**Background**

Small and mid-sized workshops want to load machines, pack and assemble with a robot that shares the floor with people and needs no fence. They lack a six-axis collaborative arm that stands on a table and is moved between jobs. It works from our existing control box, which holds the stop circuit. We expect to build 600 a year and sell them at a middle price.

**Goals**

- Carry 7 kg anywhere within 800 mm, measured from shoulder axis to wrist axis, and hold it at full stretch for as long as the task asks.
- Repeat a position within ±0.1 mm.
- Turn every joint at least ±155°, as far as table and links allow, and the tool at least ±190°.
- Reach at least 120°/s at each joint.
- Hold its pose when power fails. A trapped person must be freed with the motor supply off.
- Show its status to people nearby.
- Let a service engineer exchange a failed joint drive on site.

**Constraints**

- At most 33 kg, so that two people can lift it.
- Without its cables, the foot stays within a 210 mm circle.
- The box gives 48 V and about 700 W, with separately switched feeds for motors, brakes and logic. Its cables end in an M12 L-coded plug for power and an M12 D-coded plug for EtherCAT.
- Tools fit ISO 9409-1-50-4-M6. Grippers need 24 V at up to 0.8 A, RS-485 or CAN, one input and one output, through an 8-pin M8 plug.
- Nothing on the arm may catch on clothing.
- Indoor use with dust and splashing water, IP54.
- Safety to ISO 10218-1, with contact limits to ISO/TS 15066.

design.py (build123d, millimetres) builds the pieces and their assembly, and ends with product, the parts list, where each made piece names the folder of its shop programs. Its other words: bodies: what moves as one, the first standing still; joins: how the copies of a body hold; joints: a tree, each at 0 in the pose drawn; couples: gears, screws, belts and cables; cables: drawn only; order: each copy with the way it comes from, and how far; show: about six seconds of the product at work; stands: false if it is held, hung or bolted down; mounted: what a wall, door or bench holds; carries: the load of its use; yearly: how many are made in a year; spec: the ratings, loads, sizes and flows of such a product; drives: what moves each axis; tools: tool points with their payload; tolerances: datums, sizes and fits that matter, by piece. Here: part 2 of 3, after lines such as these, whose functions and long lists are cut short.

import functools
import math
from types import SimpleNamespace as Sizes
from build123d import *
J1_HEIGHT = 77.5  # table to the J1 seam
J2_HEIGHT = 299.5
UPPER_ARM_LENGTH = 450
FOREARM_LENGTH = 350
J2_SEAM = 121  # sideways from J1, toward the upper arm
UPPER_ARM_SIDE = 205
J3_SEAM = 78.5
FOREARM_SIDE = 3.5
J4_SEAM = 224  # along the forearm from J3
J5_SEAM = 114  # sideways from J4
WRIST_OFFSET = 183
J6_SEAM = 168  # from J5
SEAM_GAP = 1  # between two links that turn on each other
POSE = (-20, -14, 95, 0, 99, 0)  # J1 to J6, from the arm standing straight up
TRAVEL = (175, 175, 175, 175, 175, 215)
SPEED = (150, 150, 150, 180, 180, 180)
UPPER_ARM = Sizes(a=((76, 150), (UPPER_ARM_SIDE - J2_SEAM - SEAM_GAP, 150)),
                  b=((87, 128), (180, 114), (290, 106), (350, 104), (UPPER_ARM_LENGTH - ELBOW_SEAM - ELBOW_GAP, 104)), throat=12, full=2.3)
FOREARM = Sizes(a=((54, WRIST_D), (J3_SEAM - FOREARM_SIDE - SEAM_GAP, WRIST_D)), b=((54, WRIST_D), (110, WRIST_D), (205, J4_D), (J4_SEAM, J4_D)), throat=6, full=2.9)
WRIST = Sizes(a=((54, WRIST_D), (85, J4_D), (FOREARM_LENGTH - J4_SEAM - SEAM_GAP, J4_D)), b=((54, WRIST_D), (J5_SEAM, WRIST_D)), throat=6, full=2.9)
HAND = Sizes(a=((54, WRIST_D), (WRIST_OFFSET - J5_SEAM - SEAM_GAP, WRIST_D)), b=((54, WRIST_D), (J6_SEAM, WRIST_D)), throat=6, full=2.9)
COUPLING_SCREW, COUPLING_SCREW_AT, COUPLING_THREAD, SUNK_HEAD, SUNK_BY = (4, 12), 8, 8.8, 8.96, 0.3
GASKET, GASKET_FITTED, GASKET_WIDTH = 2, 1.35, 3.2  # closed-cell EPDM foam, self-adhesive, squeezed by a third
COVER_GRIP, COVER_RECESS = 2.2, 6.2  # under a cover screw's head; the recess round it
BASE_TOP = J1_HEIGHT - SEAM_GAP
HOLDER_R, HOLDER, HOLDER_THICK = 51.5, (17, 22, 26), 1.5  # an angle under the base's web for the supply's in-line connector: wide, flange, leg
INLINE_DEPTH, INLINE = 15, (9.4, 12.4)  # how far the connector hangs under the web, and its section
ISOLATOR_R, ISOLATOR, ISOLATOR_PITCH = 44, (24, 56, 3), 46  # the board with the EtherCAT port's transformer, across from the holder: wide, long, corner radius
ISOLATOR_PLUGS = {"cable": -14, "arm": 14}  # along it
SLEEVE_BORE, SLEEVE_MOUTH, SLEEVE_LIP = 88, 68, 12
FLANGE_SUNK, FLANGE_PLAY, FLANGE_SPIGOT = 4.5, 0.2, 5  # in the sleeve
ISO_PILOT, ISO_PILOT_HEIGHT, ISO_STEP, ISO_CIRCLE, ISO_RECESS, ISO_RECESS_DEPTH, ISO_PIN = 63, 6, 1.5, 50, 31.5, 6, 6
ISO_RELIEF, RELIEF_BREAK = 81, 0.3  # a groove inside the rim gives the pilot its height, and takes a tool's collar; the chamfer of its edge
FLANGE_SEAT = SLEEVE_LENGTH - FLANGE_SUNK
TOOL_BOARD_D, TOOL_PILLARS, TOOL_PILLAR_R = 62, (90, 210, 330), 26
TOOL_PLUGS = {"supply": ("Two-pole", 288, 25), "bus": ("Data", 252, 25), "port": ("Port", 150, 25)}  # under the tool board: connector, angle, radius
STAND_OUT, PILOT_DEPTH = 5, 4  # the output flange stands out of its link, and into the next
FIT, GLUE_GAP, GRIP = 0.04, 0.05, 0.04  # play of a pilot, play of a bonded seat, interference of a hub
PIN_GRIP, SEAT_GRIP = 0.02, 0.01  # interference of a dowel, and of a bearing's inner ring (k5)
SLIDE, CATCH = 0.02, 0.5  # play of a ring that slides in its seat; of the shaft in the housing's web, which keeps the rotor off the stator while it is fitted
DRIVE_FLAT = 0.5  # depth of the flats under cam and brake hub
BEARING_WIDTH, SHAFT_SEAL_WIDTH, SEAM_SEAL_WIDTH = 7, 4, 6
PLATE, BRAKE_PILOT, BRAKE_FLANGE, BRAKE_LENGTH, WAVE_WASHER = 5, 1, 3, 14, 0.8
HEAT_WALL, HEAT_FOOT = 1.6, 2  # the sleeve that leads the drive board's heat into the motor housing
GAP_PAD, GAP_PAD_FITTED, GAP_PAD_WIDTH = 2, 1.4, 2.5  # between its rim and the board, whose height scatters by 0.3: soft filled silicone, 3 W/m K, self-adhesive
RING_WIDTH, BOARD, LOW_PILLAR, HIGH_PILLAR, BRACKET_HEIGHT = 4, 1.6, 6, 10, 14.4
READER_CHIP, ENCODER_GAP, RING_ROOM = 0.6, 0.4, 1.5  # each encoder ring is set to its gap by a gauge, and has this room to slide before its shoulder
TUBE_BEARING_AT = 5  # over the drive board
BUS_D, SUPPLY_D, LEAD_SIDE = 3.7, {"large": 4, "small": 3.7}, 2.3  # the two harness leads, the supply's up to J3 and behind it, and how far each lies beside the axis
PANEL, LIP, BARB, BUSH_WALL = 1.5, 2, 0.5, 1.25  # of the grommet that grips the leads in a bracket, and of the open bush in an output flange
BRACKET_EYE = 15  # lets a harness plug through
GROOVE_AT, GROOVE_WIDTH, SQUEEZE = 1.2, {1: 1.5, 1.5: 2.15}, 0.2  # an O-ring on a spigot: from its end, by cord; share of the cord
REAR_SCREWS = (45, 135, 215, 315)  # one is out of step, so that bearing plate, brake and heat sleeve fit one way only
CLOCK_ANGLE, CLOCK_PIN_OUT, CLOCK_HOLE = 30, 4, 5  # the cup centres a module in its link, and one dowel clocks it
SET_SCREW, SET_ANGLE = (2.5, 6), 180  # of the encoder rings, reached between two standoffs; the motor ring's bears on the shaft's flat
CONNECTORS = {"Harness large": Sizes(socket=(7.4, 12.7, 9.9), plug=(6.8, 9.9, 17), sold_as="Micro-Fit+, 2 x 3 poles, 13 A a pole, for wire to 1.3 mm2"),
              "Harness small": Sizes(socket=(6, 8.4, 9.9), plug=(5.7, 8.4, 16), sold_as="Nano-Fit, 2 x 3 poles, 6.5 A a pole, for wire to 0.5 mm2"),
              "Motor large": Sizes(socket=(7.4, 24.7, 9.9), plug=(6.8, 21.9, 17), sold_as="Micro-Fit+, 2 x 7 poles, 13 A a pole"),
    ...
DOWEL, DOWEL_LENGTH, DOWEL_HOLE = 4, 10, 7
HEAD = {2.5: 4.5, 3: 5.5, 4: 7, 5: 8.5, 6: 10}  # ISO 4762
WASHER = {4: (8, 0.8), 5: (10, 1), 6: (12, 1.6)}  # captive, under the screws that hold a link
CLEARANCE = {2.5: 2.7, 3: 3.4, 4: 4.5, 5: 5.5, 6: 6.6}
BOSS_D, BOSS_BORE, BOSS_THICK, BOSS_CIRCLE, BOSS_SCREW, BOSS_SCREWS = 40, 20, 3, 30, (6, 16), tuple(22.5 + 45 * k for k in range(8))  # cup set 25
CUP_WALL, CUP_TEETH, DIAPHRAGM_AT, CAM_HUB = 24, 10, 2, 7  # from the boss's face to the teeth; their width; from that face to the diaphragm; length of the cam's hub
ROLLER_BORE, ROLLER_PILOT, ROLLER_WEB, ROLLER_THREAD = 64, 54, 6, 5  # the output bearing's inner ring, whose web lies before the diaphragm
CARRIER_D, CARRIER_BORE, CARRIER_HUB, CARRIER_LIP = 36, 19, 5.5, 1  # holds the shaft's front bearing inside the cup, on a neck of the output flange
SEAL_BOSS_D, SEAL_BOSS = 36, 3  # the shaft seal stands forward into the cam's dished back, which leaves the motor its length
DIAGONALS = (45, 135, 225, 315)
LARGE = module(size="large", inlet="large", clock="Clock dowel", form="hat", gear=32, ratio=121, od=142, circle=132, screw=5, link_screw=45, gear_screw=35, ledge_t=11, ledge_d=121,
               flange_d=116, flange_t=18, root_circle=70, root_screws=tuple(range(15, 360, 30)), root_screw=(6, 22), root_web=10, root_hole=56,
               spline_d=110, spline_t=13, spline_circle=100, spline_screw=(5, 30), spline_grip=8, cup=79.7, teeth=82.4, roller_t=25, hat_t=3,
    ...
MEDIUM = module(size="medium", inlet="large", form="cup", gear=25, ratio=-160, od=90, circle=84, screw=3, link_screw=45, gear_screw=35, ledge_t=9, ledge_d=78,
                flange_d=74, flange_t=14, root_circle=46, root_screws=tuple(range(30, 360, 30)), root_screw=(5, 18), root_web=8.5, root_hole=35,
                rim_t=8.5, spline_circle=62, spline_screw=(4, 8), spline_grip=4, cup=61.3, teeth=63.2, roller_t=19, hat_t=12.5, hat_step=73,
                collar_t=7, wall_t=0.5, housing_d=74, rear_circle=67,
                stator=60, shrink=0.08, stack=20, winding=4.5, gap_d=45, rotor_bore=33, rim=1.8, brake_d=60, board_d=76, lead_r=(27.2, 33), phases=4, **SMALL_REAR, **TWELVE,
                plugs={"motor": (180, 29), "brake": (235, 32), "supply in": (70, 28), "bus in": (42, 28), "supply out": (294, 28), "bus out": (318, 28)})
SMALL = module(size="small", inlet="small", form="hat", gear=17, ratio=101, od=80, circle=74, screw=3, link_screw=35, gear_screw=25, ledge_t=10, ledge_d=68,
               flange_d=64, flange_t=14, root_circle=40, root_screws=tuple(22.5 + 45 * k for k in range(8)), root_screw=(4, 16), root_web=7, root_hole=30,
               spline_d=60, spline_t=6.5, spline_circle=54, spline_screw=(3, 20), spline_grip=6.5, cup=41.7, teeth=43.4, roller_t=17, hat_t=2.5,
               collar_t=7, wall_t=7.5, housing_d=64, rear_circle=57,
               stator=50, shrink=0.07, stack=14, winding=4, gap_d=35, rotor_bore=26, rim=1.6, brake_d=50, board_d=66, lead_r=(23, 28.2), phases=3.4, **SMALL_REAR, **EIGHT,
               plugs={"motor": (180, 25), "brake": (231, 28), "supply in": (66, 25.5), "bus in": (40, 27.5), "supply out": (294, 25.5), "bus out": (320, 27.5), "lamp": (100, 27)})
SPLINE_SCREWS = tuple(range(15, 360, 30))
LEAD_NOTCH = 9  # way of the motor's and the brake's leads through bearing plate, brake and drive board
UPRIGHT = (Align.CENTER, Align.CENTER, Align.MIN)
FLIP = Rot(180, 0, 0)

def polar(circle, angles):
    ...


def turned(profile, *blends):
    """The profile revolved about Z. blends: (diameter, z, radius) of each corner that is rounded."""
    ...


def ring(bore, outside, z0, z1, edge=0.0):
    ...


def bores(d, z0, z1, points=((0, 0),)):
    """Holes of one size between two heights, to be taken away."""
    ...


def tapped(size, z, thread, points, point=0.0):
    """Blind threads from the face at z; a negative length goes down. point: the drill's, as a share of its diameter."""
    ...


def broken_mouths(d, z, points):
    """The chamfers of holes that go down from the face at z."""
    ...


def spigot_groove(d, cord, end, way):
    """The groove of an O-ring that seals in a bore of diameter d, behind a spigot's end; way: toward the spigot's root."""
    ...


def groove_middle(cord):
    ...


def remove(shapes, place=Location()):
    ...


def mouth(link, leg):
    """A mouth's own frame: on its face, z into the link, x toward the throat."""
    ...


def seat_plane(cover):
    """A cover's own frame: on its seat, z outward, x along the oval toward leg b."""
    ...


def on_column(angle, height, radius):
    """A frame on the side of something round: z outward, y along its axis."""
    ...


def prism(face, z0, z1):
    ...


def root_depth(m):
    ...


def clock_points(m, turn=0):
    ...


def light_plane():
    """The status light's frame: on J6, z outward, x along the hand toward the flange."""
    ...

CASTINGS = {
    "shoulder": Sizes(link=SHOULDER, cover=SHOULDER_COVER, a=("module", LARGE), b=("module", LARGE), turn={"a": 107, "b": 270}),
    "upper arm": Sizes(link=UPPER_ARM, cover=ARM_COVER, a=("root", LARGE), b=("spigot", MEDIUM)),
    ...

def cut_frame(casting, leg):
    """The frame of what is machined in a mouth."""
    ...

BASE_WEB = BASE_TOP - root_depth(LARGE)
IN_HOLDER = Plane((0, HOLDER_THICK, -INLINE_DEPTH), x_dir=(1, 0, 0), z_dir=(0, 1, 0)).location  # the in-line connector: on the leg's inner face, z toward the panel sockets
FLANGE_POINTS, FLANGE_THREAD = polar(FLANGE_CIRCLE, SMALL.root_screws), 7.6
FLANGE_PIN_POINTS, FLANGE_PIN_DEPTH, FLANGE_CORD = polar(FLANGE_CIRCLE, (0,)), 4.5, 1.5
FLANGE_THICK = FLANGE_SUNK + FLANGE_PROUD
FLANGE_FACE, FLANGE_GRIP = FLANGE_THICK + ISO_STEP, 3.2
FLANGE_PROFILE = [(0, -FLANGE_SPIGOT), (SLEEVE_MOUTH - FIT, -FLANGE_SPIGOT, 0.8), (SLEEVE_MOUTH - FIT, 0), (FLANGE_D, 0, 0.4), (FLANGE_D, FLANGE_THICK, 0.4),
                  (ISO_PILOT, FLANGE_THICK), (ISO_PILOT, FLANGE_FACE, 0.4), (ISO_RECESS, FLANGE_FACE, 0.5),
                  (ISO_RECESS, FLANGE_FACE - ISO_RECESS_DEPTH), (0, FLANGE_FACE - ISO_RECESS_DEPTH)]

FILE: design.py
ISO_POINTS, ISO_PIN_POINTS, ISO_THREAD, ISO_PIN_DEPTH = polar(ISO_CIRCLE, DIAGONALS), polar(ISO_CIRCLE, (0,)), 9, 7
TOOL_PILLAR_POINTS = polar(2 * TOOL_PILLAR_R, TOOL_PILLARS)
PILLAR_THREAD = 7


def make_tool_flange():
    with BuildPart() as flange:
        add(turned(FLANGE_PROFILE))
        remove([ring(ISO_PILOT, ISO_RELIEF, FLANGE_FACE - ISO_PILOT_HEIGHT, FLANGE_THICK)])
        chamfer(flange.edges().sort_by_distance((0, ISO_RELIEF / 2, FLANGE_THICK))[0], RELIEF_BREAK)
        remove(tapped(6, FLANGE_FACE, -ISO_THREAD, ISO_POINTS) + bores(ISO_PIN, FLANGE_FACE, FLANGE_FACE - ISO_PIN_DEPTH, ISO_PIN_POINTS))
        remove(broken_mouths(ISO_PIN, FLANGE_FACE, ISO_POINTS + ISO_PIN_POINTS))
        remove(bores(CLEARANCE[3], 0, FLANGE_THICK, FLANGE_POINTS))
        remove(bores(6, FLANGE_GRIP, FLANGE_THICK, FLANGE_POINTS))
        remove([spigot_groove(SLEEVE_MOUTH, FLANGE_CORD, -FLANGE_SPIGOT, 1), *bores(DOWEL + PIN_GRIP, 0, FLANGE_PIN_DEPTH, FLANGE_PIN_POINTS)])
        remove(tapped(2.5, -FLANGE_SPIGOT, PILLAR_THREAD, TOOL_PILLAR_POINTS))
    return flange.part


def make_tool_board():
    with BuildPart() as board:
        Cylinder(TOOL_BOARD_D / 2, BOARD, align=UPRIGHT)
        remove(bores(CLEARANCE[2.5], 0, BOARD, TOOL_PILLAR_POINTS))
    return board.part


# ---------------------------------------------------------------- joint modules: made pieces
# The rear bearing, shut in between bearing plate and brake, holds the shaft against the gear's thrust (270 N at most).
# The front one, next to the cam, slides in the output flange (at J3 in its carrier) against its wave washer, and centres the cam in the circular spline. Both are sealed on both sides.
def output_flange_profile(m):
    floor, rim, tube, bearing = m.z_floor, m.flange_t + 1.5, m.tube_d + GLUE_GAP, m.end_bearing[1] + SLIDE
    if m.form == "hat":
        back = [(m.hub_d, rim, 0.3), (m.spline_d + FIT, rim, 0.3), (m.spline_d + FIT, m.flange_t), (bearing, m.flange_t, 0.4), (bearing, floor), (tube, floor, 0.3)]
    else:  # pilots for the output bearing and the flexspline's boss, and the neck for the carrier
        pilot, neck, step, end = BOSS_BORE - FIT, CARRIER_BORE + GRIP, m.flange_t + BOSS_THICK - 0.5, floor - CARRIER_LIP
        back = [(m.hub_d, m.rim_t, 0.3), (ROLLER_PILOT, m.rim_t), (ROLLER_PILOT, m.flange_t, 0.5), (pilot, m.flange_t), (pilot, step), (neck, step + 1), (neck, end, 0.4), (tube, end, 0.3)]
    return [(m.eye, 0, 0.3), (m.hub_d, 0, 0.6), *back, (tube, PANEL), (m.eye, PANEL)]


def root_thread(m):
    return m.root_screw[1] - WASHER[m.root_screw[0]][1] - m.root_web + 1.5


def spline_seat(m):
    """Diameter and depth of the counterbores for the output bearing's screws."""
    return HEAD[m.spline_screw[0]] + 0.5, m.rim_t - m.spline_grip


BOSS_POINTS = polar(BOSS_CIRCLE, BOSS_SCREWS)


def output_flange(m):
    with BuildPart() as flange:
        add(turned(output_flange_profile(m)))
        remove([spigot_groove(m.flange_d, m.cord, 0, 1)])
        remove(bores(CLEARANCE[m.spline_screw[0]], 0, m.rim_t, polar(m.spline_circle, SPLINE_SCREWS)))
        remove(bores(spline_seat(m)[0], 0, spline_seat(m)[1], polar(m.spline_circle, SPLINE_SCREWS)))
        remove(tapped(m.root_screw[0], 0, root_thread(m), polar(m.root_circle, m.root_screws)))
        remove(bores(DOWEL - PIN_GRIP, 0, DOWEL_HOLE, polar(m.root_circle, (0,))))
        if m.form == "cup":  # tapped through; anaerobic thread sealant locks these screws and keeps the grease in
            remove(bores(BOSS_SCREW[0], 0, m.flange_t, BOSS_POINTS))
    return flange.part


def bearing_carrier_profile(m):
    """It is pressed onto the output flange's neck, down to its lip, once the flexspline's screws are tight."""
    seat, eye, lip, mouth_z = m.end_bearing[1] + SLIDE, m.tube_d + 1, m.z_floor - CARRIER_LIP, m.z_front - 0.5
    return [(CARRIER_BORE, lip - CARRIER_HUB, 0.5), (CARRIER_D, lip - CARRIER_HUB, 0.5), (CARRIER_D, mouth_z, 0.3), (seat, mouth_z, 0.5), (seat, m.z_floor),
            (eye, m.z_floor), (eye, lip), (CARRIER_BORE, lip)]


def make_bearing_carrier():
    with BuildPart() as carrier:
        add(turned(bearing_carrier_profile(MEDIUM)))
    return carrier.part


def motor_shaft_profile(m):
    end, cam, rotor = m.end_bearing[0] + SEAT_GRIP, m.cam_bore + GRIP, m.rotor_bore - GLUE_GAP
    front, back, z_rotor, z_pilot = m.z_front - BEARING_WIDTH, m.z_ring + RING_WIDTH, m.z_stack - 2, m.z_brake - BRAKE_PILOT
    return [(m.shaft_bore, front, 0.3), (end, front, 0.5), (end, m.z_front), (cam, m.z_front, 0.3), (cam, m.z_cam), (m.seal_land, m.z_cam, 0.8), (m.seal_land, m.z_wall + 1),
            (rotor + 3, m.z_wall + 1), (rotor + 3, z_rotor), (rotor, z_rotor), (rotor, z_rotor + m.stack + 4, 0.5), (end + 3.5, z_rotor + m.stack + 4),
            (end + 3.5, m.z_rear_bearing), (end, m.z_rear_bearing), (end, z_pilot), (m.hub_bore + GRIP, z_pilot), (m.hub_bore + GRIP, m.z_hub),
            (m.ring_bore - SLIDE, m.z_hub), (m.ring_bore - SLIDE, back, 0.3), (m.shaft_bore, back, 0.3)]


def drive_flats(m):
    """The flats that drive the cam and the brake's hub: height over the axis, from, to."""
    return (m.cam_bore / 2 - DRIVE_FLAT, m.z_front, m.z_cam), (m.hub_bore / 2 - DRIVE_FLAT, m.z_brake, m.z_ring + RING_WIDTH)


def beyond_flat(height, z0, z1):
    return Pos(height, -10, z0) * Solid.make_box(1, 20, z1 - z0)


def motor_shaft(m):
    with BuildPart() as shaft:
        add(turned(motor_shaft_profile(m)))
        remove([beyond_flat(*flat) for flat in drive_flats(m)])
    return shaft.part


def seal_depth(m):
    """The motor housing's front, where the shaft seal begins."""
    return m.z_collar - 1.5 - m.seal_boss


def motor_housing_profile(m):
    """The stator is dropped into the hot housing, down to its shoulder."""
    front, web, z_back = seal_depth(m), seal_depth(m) + SHAFT_SEAL_WIDTH, m.z_stack + m.stack
    mouth_d, seat, winding = m.stator + GLUE_GAP, m.stator - m.shrink, m.stator - 2 * m.rim + 1.2
    face = front + m.seal_boss
    boss = [(SEAL_BOSS_D, front, 0.3), (SEAL_BOSS_D, face)] if m.seal_boss else []
    return [(m.shaft_seal, front, 0.4), *boss, (m.hat_step, face, 0.3), (m.hat_step, m.z_collar),
            (m.od, m.z_collar, 0.3), (m.od, m.z_ledge, 0.6), (m.housing_d, m.z_ledge), (m.housing_d, m.z_plate, 0.5), (mouth_d, m.z_plate, 0.5),
            (mouth_d, z_back + 1), (seat, z_back), (seat, m.z_stack), (winding, m.z_stack), (winding, m.z_wall),
            (m.seal_land + CATCH, m.z_wall, 0.4), (m.seal_land + CATCH, web), (m.shaft_seal, web)]


REAR_SCREW, REAR_THREAD = (3, 16), 8


def rear_points(m):
    return polar(m.rear_circle, REAR_SCREWS)


def motor_housing(m):
    with BuildPart() as housing:
        add(turned(motor_housing_profile(m)))
        remove(bores(CLEARANCE[m.screw], m.z_collar, m.z_ledge, polar(m.circle, m.link_screws)))
        remove(bores(m.screw, m.z_collar, m.z_ledge, polar(m.circle, m.gear_screws)))
        remove(bores(m.clock_d - PIN_GRIP, m.z_collar, m.z_ledge, clock_points(m)))
        remove(tapped(REAR_SCREW[0], m.z_plate, -REAR_THREAD, rear_points(m)))
    return housing.part


PLATE_LIP = 1.5


def bearing_plate_profile(m):
    bearing, lip, hub = m.end_bearing[1] + SLIDE, m.end_bearing[1] - 3.5, m.end_bearing[1] + 4.5
    front, pilot = m.z_rear_bearing - PLATE_LIP, m.z_plate - 2
    return [(lip, front, 0.3), (hub, front, 0.3), (hub, pilot), (m.stator, pilot, 0.4), (m.stator, m.z_plate), (m.housing_d, m.z_plate, 0.3),
            (m.housing_d, m.z_brake, 0.3), (bearing, m.z_brake, 0.4), (bearing, m.z_rear_bearing), (lip, m.z_rear_bearing)]


def lead_notch(m, inner_r, z0, z1):
    with BuildSketch(mode=Mode.PRIVATE) as notch:
        with Locations(Rot(0, 0, m.lead_angle) * Pos(inner_r + 20, 0)):
            SlotOverall(40, LEAD_NOTCH)
    return prism(notch.face(), z0, z1)


def bearing_plate(m):
    with BuildPart() as plate:
        add(turned(bearing_plate_profile(m)))
        remove([*bores(CLEARANCE[REAR_SCREW[0]], m.z_plate, m.z_brake, rear_points(m)), lead_notch(m, m.notch_r, m.z_rear_bearing - PLATE_LIP, m.z_brake)])
    return plate.part


def heat_sleeve_profile(m):
    """A tube as wide as the drive board, with a foot that the brake's screws clamp."""
    foot, top, bore = m.z_foot + HEAT_FOOT, m.z_board - GAP_PAD_FITTED, m.board_d - 2 * HEAT_WALL
    rim = [(m.board_d, top, 0.2), (bore, top, 0.2)]
    if m.rear_circle > m.board_d:
        return [(bore, m.z_foot, 0.4), (m.housing_d, m.z_foot, 0.3), (m.housing_d, foot, 0.3), (m.board_d, foot), *rim]
    return [(m.brake_d + 0.4, m.z_foot, 0.4), (m.board_d, m.z_foot, 0.3), *rim, (bore, foot), (m.brake_d + 0.4, foot, 0.3)]


def set_screw_places(m, radii):
    """The frames of the motor ring's and the output ring's set screw, each at its radius."""
    return [on_column(SET_ANGLE, z + RING_WIDTH / 2, r) for z, r in zip((m.z_ring, m.z_output_ring), radii)]


def heat_sleeve(m):
    with BuildPart() as sleeve:
        add(turned(heat_sleeve_profile(m)))
        remove(bores(CLEARANCE[REAR_SCREW[0]], m.z_foot, m.z_foot + HEAT_FOOT, rear_points(m)))
        for place in set_screw_places(m, [m.board_d / 2] * 2):  # for the key
            remove(bores(CLEARANCE[3], 1, -HEAT_WALL - 1), place)
    return sleeve.part


def gap_pad(m):
    with BuildPart() as pad:
        add(ring(m.board_d - 2 * GAP_PAD_WIDTH, m.board_d, 0, GAP_PAD))
    return pad.part


def cable_tube_profile(m):
    """Its bore lets the harness's plugs through; the small one is widened for the bush's barb."""
    body, seat, bore, lip, step = m.tube_d - SLIDE, m.tube[0] - SLIDE, m.tube[1], m.eye + 2 * BARB + 0.6, m.z_output_ring - RING_ROOM
    front = [(bore, 3 * PANEL), (lip, 3 * PANEL - 0.5), (lip, PANEL, 0.2)] if lip > bore else [(bore, PANEL, 0.3)]
    return [*front, (body, PANEL, 0.3), (body, step), (seat, step), (seat, m.z_tube_end, 0.3), (bore, m.z_tube_end, 0.3)]


def cable_tube(m):
    with BuildPart() as tube:
        add(turned(cable_tube_profile(m)))
    return tube.part


def pillar_points(m):
    return polar(2 * m.pillar_r, m.pillars)


def spokes(m):
    """Half way out to each pillar, x along the way."""
    return Locations(*(Rot(0, 0, angle) * Pos(m.pillar_r / 2, 0) for angle in m.pillars))


def board_notch_r(m):
    return m.lead_r[1] - 4


def drive_board(m):
    with BuildPart() as board:
        Cylinder(m.board_d / 2, BOARD, align=UPRIGHT)
        remove([*bores(m.tube[0] + 2, 0, BOARD), *bores(CLEARANCE[2.5], 0, BOARD, pillar_points(m)), lead_notch(m, board_notch_r(m), 0, BOARD)])
    return board.part


BRACKET_THICK, BRACKET_ARM, BRACKET_POST, POST_HEIGHT = 2, 4, 6, 10.4  # the screws' heads stay under the cup's top
BRACKET_GLUE_GAP = 0.25  # the bearing is bonded in its moulded seat, and the epoxy takes up the mould's scatter
BRACKET_HOLE = 2.9  # wide, so that the bracket centres itself on the tube before its screws are tightened
BRACKET_ROOT = 0.8  # radius between the cup's wall and its roof
BRACKET_STOPS, BRACKET_STOP = 6, 1.5  # ribs under the roof that the bearing's outer ring stops on; their width and reach


def bracket_hollow(m):
    seat, shoulder, roof = m.tube_bearing[1] + BRACKET_GLUE_GAP, TUBE_BEARING_AT + m.tube_bearing[2], BRACKET_HEIGHT - PANEL
    with BuildPart(mode=Mode.PRIVATE) as hollow:
        add(turned([(0, TUBE_BEARING_AT - 0.5), (seat + 1.6, TUBE_BEARING_AT - 0.5), (seat, TUBE_BEARING_AT + 0.3), (seat, roof),
                    (BRACKET_EYE, roof), (BRACKET_EYE, BRACKET_HEIGHT), (0, BRACKET_HEIGHT)], (seat, roof, BRACKET_ROOT)))
        with BuildSketch(Plane.XY.offset(shoulder)) as stops:
            with PolarLocations(seat / 2, BRACKET_STOPS, 180 / BRACKET_STOPS):
                Rectangle(2 * BRACKET_STOP, BRACKET_STOP)
        extrude(stops.sketch, BRACKET_HEIGHT - shoulder, taper=-1, mode=Mode.SUBTRACT)
    return hollow.part


def cable_bracket(m):
    """Three posts, and a cup that holds the cable tube's bearing and the harness's grommet."""
    under, cup = POST_HEIGHT - BRACKET_THICK, m.tube_bearing[1] + 2 * BRACKET_THICK
    with BuildPart() as bracket:
        with BuildSketch(Plane.XY.offset(under)) as spider:
            Circle(cup / 2)
            with spokes(m):
                Rectangle(m.pillar_r, BRACKET_ARM)
            with Locations(*pillar_points(m)):
                Circle(BRACKET_POST / 2)
        extrude(spider.sketch, BRACKET_THICK)
        with Locations(*pillar_points(m)):
            Cone(BRACKET_POST / 2 - 0.15, BRACKET_POST / 2, under, align=UPRIGHT)
        with Locations((0, 0, TUBE_BEARING_AT)):
            Cone(cup / 2 - 0.15, cup / 2, under - TUBE_BEARING_AT, align=UPRIGHT)
        with Locations((0, 0, POST_HEIGHT)):
            Cone(cup / 2, cup / 2 - 0.15, BRACKET_HEIGHT - POST_HEIGHT, align=UPRIGHT)
        fillet(bracket.faces().sort_by(Axis.Z)[-1].edges(), BRACKET_ROOT + PANEL)
        hole = Solid.make_cone(BRACKET_HOLE / 2 + 0.15, BRACKET_HOLE / 2, POST_HEIGHT)
        remove([bracket_hollow(m), *(Pos(x, y) * hole for x, y in pillar_points(m))])
    return bracket.part


def make_output_flange_large():
    return output_flange(LARGE)


def make_output_flange_medium():
    return output_flange(MEDIUM)


def make_output_flange_small():
    return output_flange(SMALL)


def make_motor_shaft_large():
    return motor_shaft(LARGE)


def make_motor_shaft_medium():
    return motor_shaft(MEDIUM)


def make_motor_shaft_small():
    return motor_shaft(SMALL)


def make_motor_housing_large():
    return motor_housing(LARGE)


def make_motor_housing_medium():
    return motor_housing(MEDIUM)


def make_motor_housing_small():
    return motor_housing(SMALL)


def make_bearing_plate_large():
    return bearing_plate(LARGE)


def make_bearing_plate_medium():
    return bearing_plate(MEDIUM)


def make_bearing_plate_small():
    return bearing_plate(SMALL)


def make_cable_tube_large():
    return cable_tube(LARGE)


def make_cable_tube_medium():
    return cable_tube(MEDIUM)


def make_cable_tube_small():
    return cable_tube(SMALL)


def make_heat_sleeve_large():
    return heat_sleeve(LARGE)


def make_heat_sleeve_medium():
    return heat_sleeve(MEDIUM)


def make_heat_sleeve_small():
    return heat_sleeve(SMALL)


def make_gap_pad_large():
    return gap_pad(LARGE)


def make_gap_pad_medium():
    return gap_pad(MEDIUM)


def make_gap_pad_small():
    return gap_pad(SMALL)


def make_drive_board_large():
    return drive_board(LARGE)


def make_drive_board_medium():
    return drive_board(MEDIUM)


def make_drive_board_small():
    return drive_board(SMALL)


def make_cable_bracket_large():
    return cable_bracket(LARGE)


def make_cable_bracket_small():
    return cable_bracket(SMALL)

# ---------------------------------------------------------------- joint modules: bought pieces
STEP_IN, STEP_HIGH = 1.4, 1  # flexspline and circular spline each centre in a rim of the output bearing
FLEX_SKIN = 0.4  # a flexspline's wall and diaphragm


def o_ring_groove(m, bore, z, way):
    return ring(bore - 0.45 * m.cord, bore + 2.45 * m.cord, *sorted((z, z + way * (1 - SQUEEZE) * m.cord)))


def o_ring(bore, cord):
    return Torus((bore + cord) / 2, cord / 2)


def bore_flat(bore, z0, z1):
    return beyond_flat(bore / 2 - DRIVE_FLAT + FIT, z0, z1) & bores(bore + 0.4, z0, z1)[0]


def wave_generator(m):
    """The cam in its flexible ball bearing, drawn round"""
    front, race = m.z_front + 0.5, m.cup - 0.2
    back, hub = (m.z_bearing, m.cam_bore + 6) if m.form == "hat" else (m.z_hat + CUP_TEETH, SEAL_BOSS_D + 2)
    with BuildPart() as cam:
        add(turned([(m.cam_bore, m.z_front), (m.end_bearing[0] + 3.5, m.z_front), (m.end_bearing[0] + 4.5, front), (race, front, 0.3), (race, back, 0.3),
                    (hub, back), (hub, m.z_cam), (m.cam_bore, m.z_cam)]))
        add(bore_flat(m.cam_bore, front, m.z_cam))
        remove([ring(0.8 * race, 0.94 * race, z, z + 1.5) for z in (front, back - 1.5)])
    return cam.part


def fixed_member(m, inside):
    """The part of a gear that stands still: its inner outline, in the flange that is clamped between output bearing and motor housing."""
    with BuildPart() as member:
        add(turned([*inside, (m.od - STEP_IN, m.z_hat), (m.od - STEP_IN, m.z_hat + STEP_HIGH), (m.od, m.z_hat + STEP_HIGH), (m.od, m.z_collar), (m.hat_step + FIT, m.z_collar)]))
        remove([o_ring_groove(m, m.o_rings[1], m.z_collar, -1), *bores(CLEARANCE[m.screw], m.z_hat, m.z_collar, polar(m.circle, m.link_screws + m.gear_screws))])
    return member.part


def flexspline(m):
    front, wall = m.flange_t + 0.5, m.cup + 2 * FLEX_SKIN
    return fixed_member(m, [(m.hat_step + FIT, m.z_hat + FLEX_SKIN), (m.cup, m.z_hat + FLEX_SKIN), (m.cup, front), (m.teeth, front), (m.teeth, m.z_bearing), (wall, m.z_bearing), (wall, m.z_hat)])


def cup_flexspline(m):
    floor, back, wall, end = m.flange_t + DIAPHRAGM_AT, m.flange_t + BOSS_THICK, m.cup + 2 * FLEX_SKIN, m.z_hat + CUP_TEETH
    with BuildPart() as cup:
        add(turned([(BOSS_BORE, m.flange_t, 0.3), (BOSS_D, m.flange_t), (BOSS_D, floor), (wall, floor), (wall, m.z_hat), (m.teeth, m.z_hat), (m.teeth, end, 0.3), (m.cup, end),
                    (m.cup, floor + FLEX_SKIN), (BOSS_D, floor + FLEX_SKIN), (BOSS_D, back), (BOSS_BORE, back)]))
        remove(bores(CLEARANCE[BOSS_SCREW[0]], m.flange_t, back, BOSS_POINTS))
    return cup.part


def cup_circular_spline(m):
    end = m.z_hat + CUP_TEETH
    return fixed_member(m, [(m.hat_step + FIT, end), (m.teeth + 0.3, end), (m.teeth + 0.3, m.z_hat, 0.3)])


def circular_spline(m):
    with BuildPart() as spline:
        add(ring(m.teeth + 0.3, m.spline_d, m.flange_t, m.z_bearing, 0.3))
        remove([ring(m.spline_d - STEP_IN, m.od, m.z_bearing - STEP_HIGH, m.z_bearing), o_ring_groove(m, m.o_rings[0], m.z_bearing, -1)])
        remove([o_ring_groove(m, m.o_rings[0], m.flange_t, 1), *bores(CLEARANCE[m.spline_screw[0]], m.flange_t, m.z_bearing, polar(m.spline_circle, SPLINE_SCREWS))])
    return spline.part


def roller_track(m, gap):
    """The square section in which the crossed rollers run."""
    d, z, half = m.track_d + 2 * gap, (m.z_bearing + m.z_hat) / 2, m.track_depth
    return d, [(d, z - half), (d + 2 * half, z), (d, z + half)]


def spline_thread(m):
    """Where the threads in the output bearing's inner ring begin and end."""
    if m.form == "cup":
        return m.rim_t, m.rim_t + ROLLER_THREAD
    return m.z_bearing, spline_seat(m)[1] + m.spline_screw[1] + 2


def roller_inner_ring(m):
    (d, track), rim, edge = roller_track(m, 0), m.spline_d - STEP_IN + FIT, m.z_bearing - STEP_HIGH + 0.1
    with BuildPart() as inner:
        add(turned([(m.teeth + 1, m.z_bearing), (rim, m.z_bearing), (rim, edge, 0.2), (d, edge), *track, (d, m.z_hat - 1), (m.teeth + 1, m.z_hat - 1)]))
        remove(bores(m.spline_screw[0], *spline_thread(m), polar(m.spline_circle, SPLINE_SCREWS)))
    return inner.part


def cup_inner_ring(m):
    """Its web centres on the output flange, and the seam seal runs on the web's ground rim."""
    (d, track), pilot, web = roller_track(m, 0), ROLLER_PILOT + FIT, m.rim_t + ROLLER_WEB
    with BuildPart() as inner:
        add(turned([(pilot, m.rim_t), (m.hub_d, m.rim_t, 0.3), (m.hub_d, web), (d, web), *track, (d, m.z_hat - 1), (ROLLER_BORE, m.z_hat - 1, 0.5), (ROLLER_BORE, web), (pilot, web)]))
        remove([o_ring_groove(m, m.o_rings[0], m.rim_t, 1), *bores(m.spline_screw[0], *spline_thread(m), polar(m.spline_circle, SPLINE_SCREWS))])
    return inner.part


def roller_outer_ring(m):
    (d, track), rim, edge = roller_track(m, 0.1), m.od - STEP_IN + FIT, m.z_hat + STEP_HIGH - 0.1
    with BuildPart() as outer:
        add(turned([(m.od, edge), (m.od, m.z_bearing + 1, 0.3), (d, m.z_bearing + 1), *track, (d, m.z_hat), (rim, m.z_hat), (rim, edge, 0.2)]))
        remove([o_ring_groove(m, m.o_rings[1], m.z_hat, -1)])
        remove(bores(CLEARANCE[m.screw], m.z_bearing, m.z_hat, polar(m.circle, m.link_screws + m.gear_screws)))
    return outer.part


def ball_track(d, width):
    """The row of balls, drawn as a ridge on the inner ring that runs in the outer one"""
    return [(d, 0), (d, width / 2 - 0.9), (d + 1.8, width / 2), (d, width / 2 + 0.9), (d, width)]


def inner_ring(size):
    bore, outside, width = size
    return turned([(bore, width), (bore, 0), *ball_track(bore + 0.32 * (outside - bore), width)])


def outer_ring(size):
    bore, outside, width = size
    return turned([(outside, width, 0.3), (outside, 0, 0.3), *ball_track(bore + 0.32 * (outside - bore) + 0.1, width)])


def wave_washer(size):
    """Drawn flat, at its working height"""
    return ring(size[1] - 5.5, size[1] - 0.4, 0, WAVE_WASHER)


def lip_seal(shaft, bore, width):
    """As fitted; its rubber is 0.3 over the bore and 0.8 under the shaft. Its closed side lies on z = 0, its lip points to +z."""
    return turned([(shaft + 1.6, 0), (bore, 0, 0.3), (bore, width), (bore - 2, width), (bore - 2, 1.2), (shaft + 3, 1.2),
                   (shaft + 3, width - 0.5), (shaft + 1, width - 0.5), (shaft, width - 1.3)])


STATOR_SLOTS, ROTOR_POLES = 18, 20


def stator_stack(m):
    with BuildPart() as stack:
        add(ring(m.gap_d, m.stator, m.z_stack, m.z_stack + m.stack))
        with Locations((0, 0, m.z_stack)):
            with PolarLocations(m.gap_d / 2, STATOR_SLOTS):
                Box(2.4, 1.2, m.stack, align=UPRIGHT, mode=Mode.SUBTRACT)
    return stack.part


def stator_windings(m):
    """The two end windings"""
    with BuildPart() as windings:
        for z in (m.z_stack - m.winding, m.z_stack + m.stack):
            add(ring(m.gap_d + 2.6, m.stator - 2 * m.rim, z, z + m.winding, 0.8))
    return windings.part


def rotor(m):
    with BuildPart() as magnets:
        add(ring(m.rotor_bore, m.gap_d - 1.2, m.z_stack - 2, m.z_stack + m.stack + 2))
        with Locations((0, 0, m.z_stack - 2)):
            with PolarLocations(m.gap_d / 2 - 0.6, ROTOR_POLES):
                Box(4, 0.5, m.stack + 4, align=UPRIGHT, mode=Mode.SUBTRACT)
    return magnets.part


BRAKE_DISC, BRAKE_AIR, HUB_FLAT = 2.5, 0.15, 1
DISC_PLAY = 0.04  # of the friction disc on its hub, across bore and flats; a braked joint gives under 0.003 degrees each way by it


def brake_body(m):
    """Counter plate, armature, springs and coil, closed round the friction disc. Its pilot centres it in the rear bearing's seat."""
    bore, pilot, disc, z = m.end_bearing[0] + 6, m.end_bearing[1] - SLIDE, 2 * m.notch_r - 1.6, m.z_foot
    with BuildPart() as body:
        add(turned([(bore, m.z_brake - BRAKE_PILOT), (pilot, m.z_brake - BRAKE_PILOT, 0.3), (pilot, m.z_brake), (m.housing_d, m.z_brake), (m.housing_d, z),
                    (m.brake_d, z), (m.brake_d, m.z_pillar, 0.5), (bore, m.z_pillar)]))
        remove([ring(bore - 1, disc, z - BRAKE_AIR, z + BRAKE_DISC + BRAKE_AIR), lead_notch(m, m.notch_r, m.z_brake, m.z_pillar)])
        remove(bores(CLEARANCE[REAR_SCREW[0]], m.z_brake, z, rear_points(m)))
        remove(bores(2.5, m.z_pillar, m.z_pillar - PILLAR_THREAD, pillar_points(m)))
    return body.part


def hub_section(m, play=0.0):
    """Round, with the two flats that drive the friction disc."""
    d = m.end_bearing[0] + 5 + play
    with BuildSketch(mode=Mode.PRIVATE) as section:
        Circle(d / 2)
        Rectangle(2 * d, d - 2 * HUB_FLAT, mode=Mode.INTERSECT)
    return section.face()


def brake_hub(m):
    with BuildPart() as hub:
        add(prism(hub_section(m), m.z_brake + 1, m.z_hub))
        add(bores(m.end_bearing[0] + 3, m.z_brake - BRAKE_PILOT, m.z_brake + 1))  # holds the rear bearing's inner ring
        remove(bores(m.hub_bore, m.z_brake - BRAKE_PILOT, m.z_hub))
        add(bore_flat(m.hub_bore, m.z_brake, m.z_hub))
    return hub.part


def brake_disc(m):
    """It floats on the hub's flats, so that the shaft's end play does not reach the linings."""
    with BuildPart() as disc:
        add(bores(2 * m.notch_r - 2.6, m.z_foot, m.z_foot + BRAKE_DISC))
        remove([prism(hub_section(m, DISC_PLAY), m.z_foot, m.z_foot + BRAKE_DISC)])
    return disc.part


def encoder_ring(m, bore):
    with BuildPart() as hub:
        add(ring(bore, m.ring_d, 0, RING_WIDTH, 0.3))
        remove(bores(SET_SCREW[0], 0, m.ring_d), on_column(0, RING_WIDTH / 2, 0))
    return hub.part


def snap_in_profile(hole, barb):
    """The outside of a piece that snaps into a panel from z = 0 up."""
    return [(hole + 2 * LIP, -PANEL, 0.5), (hole + 2 * LIP, 0), (hole, 0), (hole, PANEL), (hole + 2 * barb, PANEL), (hole + 2 * barb, PANEL + 0.4), (hole - 0.6, 2 * PANEL)]


def grommet(size):
    """Its two holes are drawn as the leads stretch them, by 0.4, and without their slit"""
    with BuildPart() as rubber:
        add(turned([(0, -PANEL), *snap_in_profile(BRACKET_EYE, LIP), (0, 2 * PANEL)]))
        remove(bores(SUPPLY_D[size], -PANEL, 2 * PANEL, [(0, -LEAD_SIDE)]) + bores(BUS_D, -PANEL, 2 * PANEL, [(0, LEAD_SIDE)]))
    return rubber.part


def bush(hole):
    """Smooth, and wider than the two leads, which turn and slide in it. They go in through its slit."""
    bore = hole - 2 * BUSH_WALL
    with BuildPart() as nylon:
        add(turned([(bore, -PANEL), *snap_in_profile(hole, BARB), (bore, 2 * PANEL)], (bore, -PANEL, 1.2), (bore, 2 * PANEL, 0.6)))
        Box(hole, 4, 6 * PANEL, align=(Align.MIN, Align.CENTER, Align.CENTER), mode=Mode.SUBTRACT)
    return nylon.part


def encoder_reader(m):
    """A board with a reading chip on each side, three ears, and a pin header up to the drive board. The drive's capacitors hang between the ears."""
    with BuildPart() as reader:
        with BuildSketch():
            Circle(m.ring_d / 2 + 1)
            with spokes(m):
                SlotCenterToCenter(m.pillar_r, 6.5)
            Rectangle(m.header_r + 2, 6.5, align=(Align.MIN, Align.CENTER))
        extrude(amount=BOARD)
        remove(bores(m.tube[0] + 3, 0, BOARD) + bores(CLEARANCE[2.5], 0, BOARD, pillar_points(m)))
        with Locations((0, m.ring_d / 2 - 3, BOARD / 2)):
            Box(5, 5, BOARD + 2 * READER_CHIP)
        with Locations((m.header_r, 0, BOARD)):
            Box(3, 5.5, HIGH_PILLAR, align=UPRIGHT)
    return reader.part


def keyed_nose(kind, play):
    """The part of a plug that enters its socket, with one corner cut away as a key."""
    (_, _, high), (across, along, _) = CONNECTORS[kind].socket, CONNECTORS[kind].plug
    x, y = (across - 1.2 + play) / 2, (along - 1.2 + play) / 2
    with BuildSketch(mode=Mode.PRIVATE) as nose:
        Polygon((-x, -y), (x, -y), (x, y - 1), (x - 1, y), (-x, y), align=None)
    return prism(nose.face(), high / 3 - play, high)


def board_socket(kind):
    with BuildPart() as socket:
        Box(*CONNECTORS[kind].socket, align=UPRIGHT)
        remove([keyed_nose(kind, 0.1)])
    return socket.part


def lead_plug(kind):
    """Without its latch, which faces the board's rim"""
    (_, _, high), (across, along, back) = CONNECTORS[kind].socket, CONNECTORS[kind].plug
    with BuildPart() as plug:
        add(keyed_nose(kind, 0))
        with Locations((0, 0, high)):
            Box(across, along, back - high, align=UPRIGHT)
    return plug.part


# ---------------------------------------------------------------- other bought pieces
INLINE_REACH = (13, 12)  # of a mated pair, before and behind the holder's inner face


def inline_connector():
    """J1's supply lead ends in a receptacle with a collar and two catches, the power socket's pigtail in a plug that passes the socket's hole. Both as one block"""
    (across, along), (before, behind) = INLINE, INLINE_REACH
    with BuildPart() as pair:
        add(prism(Face.make_rect(across, along), -behind, before))
        add(prism(Face.make_rect(across + 3, along), -HOLDER_THICK - 1.5, -HOLDER_THICK))
        with BuildSketch(Plane.XZ) as catches:
            Polygon((-across / 2 - 0.6, 0.1), (across / 2 + 0.6, 0.1), (across / 2, 4), (-across / 2, 4), align=None)
        extrude(catches.sketch, 2, both=True)
    return pair.part


def panel_socket(thread, tail, mate):
    """M8 or M12 socket, screwed in from the front."""
    with BuildPart() as socket:
        with BuildSketch():
            RegularPolygon(thread / 2 + (1 if mate == 12 else 0.75), 6, major_radius=False)
        extrude(amount=mate / 3)
        add(bores(thread, -tail, 0))
        remove([ring(0.7 * mate, mate, -4, mate / 3)])
        remove(bores(1, -3, mate / 3, polar(0.45 * mate, DIAGONALS)))
    return socket.part


def cap_screw(size, length):
    """ISO 4762."""
    with BuildPart() as screw:
        add(turned([(0, -length), (size, -length, 0.12 * size), (size, 0), (HEAD[size], 0), (HEAD[size], size, 0.1 * size), (0, size)]))
        with BuildSketch(Plane.XY.offset(size)):
            RegularPolygon({2.5: 2, 3: 2.5, 4: 3, 5: 4, 6: 5}[size] / 2, 6, major_radius=False)
        extrude(amount=-0.55 * size, mode=Mode.SUBTRACT)
    return screw.part


def sunk_screw(size, length):
    """ISO 10642."""
    with BuildPart() as screw:
        add(turned([(0, -length), (size, -length, 0.1 * size), (size, (size - SUNK_HEAD) / 2), (SUNK_HEAD, 0), (0, 0)]))
        with BuildSketch():
            RegularPolygon(1.25, 6, major_radius=False)
        extrude(amount=-1.7, mode=Mode.SUBTRACT)
    return screw.part


def washer_screw(size, length):
    """ISO 4762 with a captive washer, whose underside is its origin."""
    washer, thick = WASHER[size]
    with BuildPart() as screw:
        add(Pos(0, 0, thick) * cap_screw(size, length))
        Cylinder(washer / 2, thick, align=UPRIGHT)
    return screw.part


def set_screw(size, length):
    """ISO 4026."""
    with BuildPart() as screw:
        add(turned([(0, -length), (size, -length, 0.3), (size, 0), (0, 0)]))
        with BuildSketch():
            RegularPolygon(size / 4, 6, major_radius=False)
        extrude(amount=-2, mode=Mode.SUBTRACT)
    return screw.part


def dowel(d, length):
    return turned([(0, 0), (d, 0, d / 10), (d, length, d / 10), (0, length)])


STUD = 6


def standoff(height):
    """M2.5, male and female."""
    with BuildPart() as pillar:
        with BuildSketch():
            RegularPolygon(2.5, 6, major_radius=False, rotation=30)
        extrude(amount=height)
        add(bores(2.5, -STUD, 0))
        remove(bores(2.5, height, height - 5.2))
    return pillar.part


# ---------------------------------------------------------------- placing
J3_HEIGHT = J2_HEIGHT + UPPER_ARM_LENGTH
J5_HEIGHT = J3_HEIGHT + FOREARM_LENGTH
J6_SIDE = FOREARM_SIDE + WRIST_OFFSET
UP, DOWN, FAR, NEAR = (0, 0, 1), (0, 0, -1), (0, 1, 0), (0, -1, 0)
AXES = [((0, 0, J1_HEIGHT), UP), ((0, -J2_SEAM, J2_HEIGHT), FAR), ((0, -J3_SEAM, J3_HEIGHT), FAR),
        ((0, -FOREARM_SIDE, J3_HEIGHT + J4_SEAM), UP), ((0, -FOREARM_SIDE - J5_SEAM, J5_HEIGHT), FAR), ((0, -J6_SIDE, J5_HEIGHT + J6_SEAM), UP)]
POSED = [Location()]  # how each body is moved from the upright arm
for (point, way), angle in zip(AXES, POSE):
    POSED.append(POSED[-1] * Pos(point) * Location((0, 0, 0), way, angle) * Pos(-Vector(point)))


def link_place(body, side, height, leg_a, leg_b):
    return POSED[body] * Plane((0, -side, height), x_dir=leg_a, z_dir=leg_b).location


AT_SHOULDER = link_place(1, 0, J2_HEIGHT, NEAR, DOWN)
AT_UPPER_ARM = link_place(2, UPPER_ARM_SIDE, J2_HEIGHT, FAR, UP)
AT_ELBOW = link_place(2, UPPER_ARM_SIDE, J3_HEIGHT, DOWN, FAR)
AT_FOREARM = link_place(3, FOREARM_SIDE, J3_HEIGHT, NEAR, UP)
AT_WRIST = link_place(4, FOREARM_SIDE, J5_HEIGHT, DOWN, NEAR)
AT_HAND = link_place(5, J6_SIDE, J5_HEIGHT, FAR, UP)


def point_of(place, *point):
    return [round(v, 3) for v in (place * Pos(*point)).position]


def way_of(place, *way):
    return [round(v, 6) for v in (place * Pos(*way)).position - place.position]


BODY_NAMES = ("base", "shoulder", "upper arm", "forearm", "wrist", "hand", "tool")
PLACES, BODIES, JOINS = {}, {name: [] for name in BODY_NAMES}, []
JOINTS, COUPLES, DRIVES = [], [], []


def fit(piece, place, body):
    """Notes one copy of a piece, and gives its name."""
    PLACES.setdefault(piece, []).append(place)
    name = f"{piece}-{len(PLACES[piece])}"
    BODIES.setdefault(body, []).append(name)
    return name


def fit_screws(size, length, place, z, points, body, turn=Location()):
    return [fit(f"Screw M{size}x{length}", place * Pos(x, y, z) * turn, body) for x, y in points]


def put(names, place=None, travel=0):
    """A step of the order: the copies come along place's z axis, from the side that the travel's sign gives."""
    step = {"put": names if isinstance(names, list) else [names]}
    return step if place is None else {**step, "from": way_of(place, 0, 0, math.copysign(1, travel)), "travel": abs(travel)}


def fit_bearing(size, place, seat_body, shaft_body):
    name = f"Bearing {BEARINGS[size]}"
    return [fit(f"{name} outer ring", place, seat_body), fit(f"{name} inner ring", place, shaft_body)]


def fit_o_ring(bore, cord, place, z, body):
    return fit(f"O-ring {bore:g}x{cord:g}", place * Pos(0, 0, z), body)


def fit_connector(kind, place, board, body):
    """A socket with its plug. The lamp's plug comes later, and only to J6."""
    socket = fit(f"{kind} socket", place, body)
    JOINS.append([socket, board, "solder"])
    return put(socket if kind == "Lamp" else [socket, fit(f"{kind} plug", place, body)], place, 20)


def socket_place(m, name):
    _, angle, r = m.plugs[name]
    return Rot(0, 0, angle) * Pos(r, 0, m.z_top)


BEARINGS = {(15, 24, 5): "6802", (20, 32, 7): "6804", (30, 42, 7): "6806", (40, 52, 7): "6808"}
# N m at the joint: rated; the drive's limit, for stops and collisions only; and what the links are built for.
# the drives measure their windings' temperature, and slow the arm, or park it on its brakes, at 120 C. They close the brakes for every lasting hold.
RATINGS = {"large": (121, 432, 432), "medium": (87, 197, 197), "small": (21, 80, 80)}
LEADS = {"supply": LEAD_SIDE, "bus": -LEAD_SIDE}  # each harness lead's side in a grommet


def tube_plug(k, lead):
    """The socket whose lead runs through joint k; J1's output faces the supply."""
    return f"{lead} in" if k == 1 else f"{lead} out"


def grommet_turn(k):
    """The bracket's grommet is turned so that the two leads reach their sockets without crossing."""
    supply, bus = (JOINT_SIZES[k - 1].plugs[tube_plug(k, lead)][1] for lead in LEADS)
    return Rot(0, 0, (supply + bus) / 2 + 180 * (supply < bus))


def fit_module(k, m, at, body, out, out_body):
    """Joint module k. at: its frame on the link that houses it; out: the same frame on the link that it turns. Gives its steps."""
    joint, fast, size, spun = f"j{k}", f"j{k} rotor", m.size, at * Rot(0, 0, SET_ANGLE)
    housing, shaft = fit(f"Motor housing {size}", at, body), fit(f"Motor shaft {size}", spun, fast)
    flange, tube = fit(f"Output flange {size}", out, out_body), fit(f"Cable tube {size}", out, out_body)

    # motor and brake
    clock_pin = fit(m.clock, at * Pos(*clock_points(m)[0], m.z_ledge + CLOCK_PIN_OUT - m.clock_length), body)
    seal = fit(f"Shaft seal {m.rear}", at * Pos(0, 0, seal_depth(m) + SHAFT_SEAL_WIDTH) * FLIP, body)
    stator, magnets = [fit(f"Stator {size}", at, body), fit(f"Windings {size}", at, body)], fit(f"Rotor {size}", at, fast)
    plate, sleeve = fit(f"Bearing plate {size}", at, body), fit(f"Heat sleeve {size}", at, body)
    rear = fit_bearing(m.end_bearing, at * Pos(0, 0, m.z_rear_bearing), body, fast)
    brake = [fit(f"Brake body {size}", at, body), fit(f"Brake hub {size}", spun, fast), fit(f"Brake disc {size}", spun, fast)]
    brake_screws = fit_screws(*REAR_SCREW, at, m.z_foot + HEAT_FOOT, rear_points(m), body)
    steps = [put(housing), put(stator, at, 50), put(clock_pin, at, 50),
             {"group": f"{joint} shaft", "steps": [put(shaft), put(magnets, at, 70)]}, put(f"@{joint} shaft", at, 120),
             put(seal, at, -50), put(plate, at, 40), put(rear, at, 40), put(brake, at, 30), put(sleeve, at, 30), put(brake_screws, at, 50)]

    # gear and output
    members = ("Flexspline", "Circular spline") if m.form == "hat" else ("Circular spline", "Flexspline")
    cam, fixed, driven = fit(f"Wave generator {size}", spun, fast), fit(f"{members[0]} {size}", at, body), fit(f"{members[1]} {size}", out, out_body)
    rollers = [fit(f"Output bearing outer ring {size}", at, body), fit(f"Output bearing inner ring {size}", out, out_body)]
    sunk = (1 - SQUEEZE) * m.cord / 2
    hat_rings = [fit_o_ring(m.o_rings[1], m.cord, at, z - sunk, body) for z in (m.z_collar, m.z_hat)]
    spline_rings = [fit_o_ring(m.o_rings[0], m.cord, out, z, out_body) for z in [m.z_bearing - sunk] * (m.form == "hat") + [m.rim_t + sunk]]
    pilot_ring = fit_o_ring(m.o_rings[2], m.cord, out, groove_middle(m.cord), out_body)
    gear_screws = fit_screws(m.screw, m.gear_screw, at, m.z_bearing + 1, polar(m.circle, m.gear_screws), body, FLIP)
    front = fit_bearing(m.end_bearing, out * Pos(0, 0, m.z_front - BEARING_WIDTH), out_body, fast)
    washer = fit(f"Wave washer {m.rear}", out * Pos(0, 0, m.z_floor), out_body)
    pin = fit("Dowel", out * Pos(m.root_circle / 2, 0, -DOWEL_LENGTH / 2), out_body)
    spline_screws = fit_screws(*m.spline_screw, out, spline_seat(m)[1], polar(m.spline_circle, SPLINE_SCREWS), out_body, FLIP)
    if m.form == "hat":
        steps += [*(put(names, at, -60) for names in (hat_rings[0], fixed, hat_rings[1], rollers, gear_screws)),
                  *(put(names, at, -30) for names in (spline_rings[0], driven, cam, front, spline_rings[1])),
                  {"group": f"{joint} output", "steps": [put(flange), put(washer, at, 20), put(tube, at, 20), put(pin, at, -10), put(pilot_ring, at, -5)]},
                  put(f"@{joint} output", at, -160), put(spline_screws, at, -40)]
    else:  # the output is built aside, with the flexspline on it; the shaft is turned slowly while that slides over the cam and into mesh
        carrier, boss_screws = fit("Bearing carrier", out, out_body), fit_screws(*BOSS_SCREW, out, m.flange_t + BOSS_THICK, BOSS_POINTS, out_body)
        JOINS.append([carrier, flange, "press"])
        output = [put(flange), put(pin, at, -10), *(put(names, at, 40) for names in (spline_rings[0], rollers)), put(spline_screws, at, -20),
                  *(put(names, at, 50) for names in (hat_rings[1], driven, boss_screws, tube)), *(put(names, at, 120) for names in (carrier, washer)), put(pilot_ring, at, -5)]
        steps += [*(put(names, at, -30) for names in (cam, front, hat_rings[0], fixed)),
                  {"group": f"{joint} output", "steps": output}, put(f"@{joint} output", at, -160), put(gear_screws, at, -60)]

    # encoders and drive. Neither ring touches a shoulder: each is set from the reader's own seat, and locked by its set screw through the heat sleeve.
    # The motor ring clings to a steel setting disc that lies on the low standoffs in the reader's place; the output ring lies on a feeler strip on the reader's chip.
    # Their angles are taught when the module is run in
    motor_ring = fit(f"Motor encoder ring {m.rear}", spun * Pos(0, 0, m.z_ring), fast)
    output_ring = fit(f"Output encoder ring {m.rear}", spun * Pos(0, 0, m.z_output_ring), out_body)
    seats = (m.hub_bore / 2 - DRIVE_FLAT, (m.tube[0] - SLIDE) / 2)
    grubs = [put(fit("Set screw", at * place, owner), at * place, 30)
             for place, owner in zip(set_screw_places(m, [r + SET_SCREW[1] for r in seats]), (fast, out_body))]
    low = [fit("Standoff low", at * Pos(x, y, m.z_pillar), body) for x, y in pillar_points(m)]
    high = [fit("Standoff high", at * Pos(x, y, m.z_reader + BOARD), body) for x, y in pillar_points(m)]
    reader = fit(f"Encoder reader {m.rear}", at * Pos(0, 0, m.z_reader), body)
    pad, board = fit(f"Gap pad {size}", at * Pos(0, 0, m.z_board - GAP_PAD), body), fit(f"Drive board {size}", at * Pos(0, 0, m.z_board), body)
    connectors = [fit_connector(kind, at * socket_place(m, name), board, body) for name, (kind, _, _) in m.plugs.items()]
    steady = fit_bearing(m.tube_bearing, at * Pos(0, 0, m.z_top + TUBE_BEARING_AT), body, out_body)
    guide, grip = fit(f"Bush {m.eye}", out, out_body), fit(f"Grommet {m.rear}", at * grommet_turn(k) * Pos(0, 0, m.z_top + BRACKET_HEIGHT) * FLIP, body)
    bracket = fit(f"Cable bracket {m.rear}", at * Pos(0, 0, m.z_top), body)
    board_screws = fit_screws(2.5, 16, at, m.z_top + POST_HEIGHT, pillar_points(m), body)
    steps += [put(motor_ring, at, 30), put(low, at, 30), grubs[0], put(reader, at, 30), put(high, at, 30), put(output_ring, at, 30), grubs[1],
              {"group": f"{joint} drive", "steps": [put(board), *connectors, put(pad, at, -20)]}, put(f"@{joint} drive", at, 30),
              {"group": f"{joint} bracket", "steps": [put(bracket), put(steady, at, -15)]}, put(f"@{joint} bracket", at, 25), put(board_screws, at, 25),
              put(guide, at, -10), put(grip, at, 10)]

    JOINS.extend([[seal, housing, "press"], [stator[0], housing, "press"], [magnets, shaft, "glue"], [brake[1], shaft, "press"], [cam, shaft, "press"],
                  [tube, flange, "glue"], [pin, flange, "press"], [pad, board, "glue"], [steady[0], bracket, "glue"],
                  [guide, flange, "snap"], [grip, bracket, "snap"], [clock_pin, housing, "press"], *([rings[1], shaft, "press"] for rings in (front, rear))])
    (point, way), travel, angle = AXES[k - 1], TRAVEL[k - 1], POSE[k - 1]
    axis = {"type": "hinge", "at": point_of(POSED[k - 1], *point), "axis": way_of(POSED[k - 1], *way)}
    JOINTS.append({"name": joint, "on": BODY_NAMES[k - 1], "moves": BODY_NAMES[k], "range": [-travel - angle, travel - angle], **axis})
    JOINTS.append({"name": fast, "on": body, "moves": fast, **axis})
    COUPLES.append({"follows": fast, "drive": joint, "ratio": m.ratio if out_body == BODY_NAMES[k] else -m.ratio, "between": [cam, driven], "unit": True})
    DRIVES.append({"joint": joint, "by": [stator[0], magnets], "rated": RATINGS[size][0], "peak": RATINGS[size][1], "speed": SPEED[k - 1], "brake": True})
    return {"group": f"{joint} module", "steps": steps}


def house(k, m, link, at, body, out, out_body):
    """Slides module k into its link's mouth, screws it to the ledge and closes the mouth with the seam seal."""
    built = fit_module(k, m, at, body, out, out_body)
    screws = fit_screws(m.screw, m.link_screw, at, m.z_bearing + 1, polar(m.circle, m.link_screws), body, FLIP)
    seal = fit(f"Seam seal {m.size}", at * Pos(0, 0, STAND_OUT + 0.5), body)
    JOINS.append([seal, link, "press"])
    return [built, put(f"@j{k} module", at, -175), put(screws, at, -90), put(seal, at, -25)]


def bolt_on(m, at, body, reach, aside=0):
    """The screws behind a root flange; at: its mouth; aside: how far their washers keep off the cover's lugs on the way."""
    name, points = "Washer screw M{}x{}".format(*m.root_screw), polar(m.root_circle, m.root_screws)
    screws = [fit(name, at * Pos(x, y, root_depth(m)), body) for x, y in points]
    if not aside:
        return [put(screws, at, reach)]
    half, near = len(screws) // 2, m.root_screw[1] + 10
    return [{"put": names, "path": [way_of(at, 0, 0, near), way_of(at, 0, side, 0), way_of(at, 0, 0, reach - near)]} for names, side in ((screws[:half], -aside), (screws[half:], aside))]


def close(name, cover, link, body):
    at = PLACES[link][0] * seat_plane(cover).location
    foam = fit(f"{name} gasket", at, body)
    JOINS.append([foam, f"{link}-1", "glue"])
    return [put(foam, at, 25), put(fit(f"{name} cover", at, body), at, 25),
            put(fit_screws(3, 10, at, GASKET_FITTED + COVER_GRIP, cover.screws, body), at, 35)]


AT_TOOL = POSED[6] * Plane((0, -J6_SIDE, J5_HEIGHT + J6_SEAM + SEAM_GAP), x_dir=FAR, z_dir=UP).location
AT_FLANGE = AT_TOOL * Pos(0, 0, FLANGE_SEAT)
AT_TOOL_BOARD = AT_FLANGE * Pos(0, 0, -FLANGE_SPIGOT - LOW_PILLAR - BOARD)
AT_TOOL_PLUGS = {name: AT_TOOL_BOARD * Rot(0, 0, angle) * Pos(r, 0, 0) * FLIP for name, (_, angle, r) in TOOL_PLUGS.items()}
AT_HOLDER = Pos(HOLDER_R, 0, BASE_WEB)
AT_INLINE = AT_HOLDER * IN_HOLDER
AT_ISOLATOR = Pos(-ISOLATOR_R, 0, BASE_WEB - HIGH_PILLAR) * FLIP
AT_ISOLATOR_PLUGS = {name: AT_ISOLATOR * Pos(0, y, BOARD) * Rot(0, 0, -90) for name, y in ISOLATOR_PLUGS.items()}
AT_LIGHT = AT_HAND * light_plane().location
ROOTS = [Pos(0, 0, BASE_TOP) * FLIP, AT_UPPER_ARM * mouth(UPPER_ARM, "a"), AT_FOREARM * mouth(FOREARM, "a"),
         AT_WRIST * mouth(WRIST, "a"), AT_HAND * mouth(HAND, "a"), AT_TOOL]
OUTPUTS = [root * Pos(0, 0, PILOT_DEPTH) * FLIP for root in ROOTS]
MODULES = [link_at * cut_frame(CASTINGS[name], leg) * Pos(0, 0, -STAND_OUT) for link_at, name, leg in (
    (AT_SHOULDER, "shoulder", "b"), (AT_SHOULDER, "shoulder", "a"), (AT_ELBOW, "elbow", "b"), (AT_FOREARM, "forearm", "b"), (AT_WRIST, "wrist", "b"), (AT_HAND, "hand", "b"))]

JOINT_SIZES = (LARGE, LARGE, MEDIUM, SMALL, SMALL, SMALL)
HOUSED_IN = ("shoulder", "shoulder", "upper arm", "forearm", "wrist", "hand")
TURNED_BY = ("base", "upper arm", "forearm", "wrist", "hand", "tool")


def joint_steps(k, link):
    return house(k, JOINT_SIZES[k - 1], link, MODULES[k - 1], HOUSED_IN[k - 1], OUTPUTS[k - 1], TURNED_BY[k - 1])
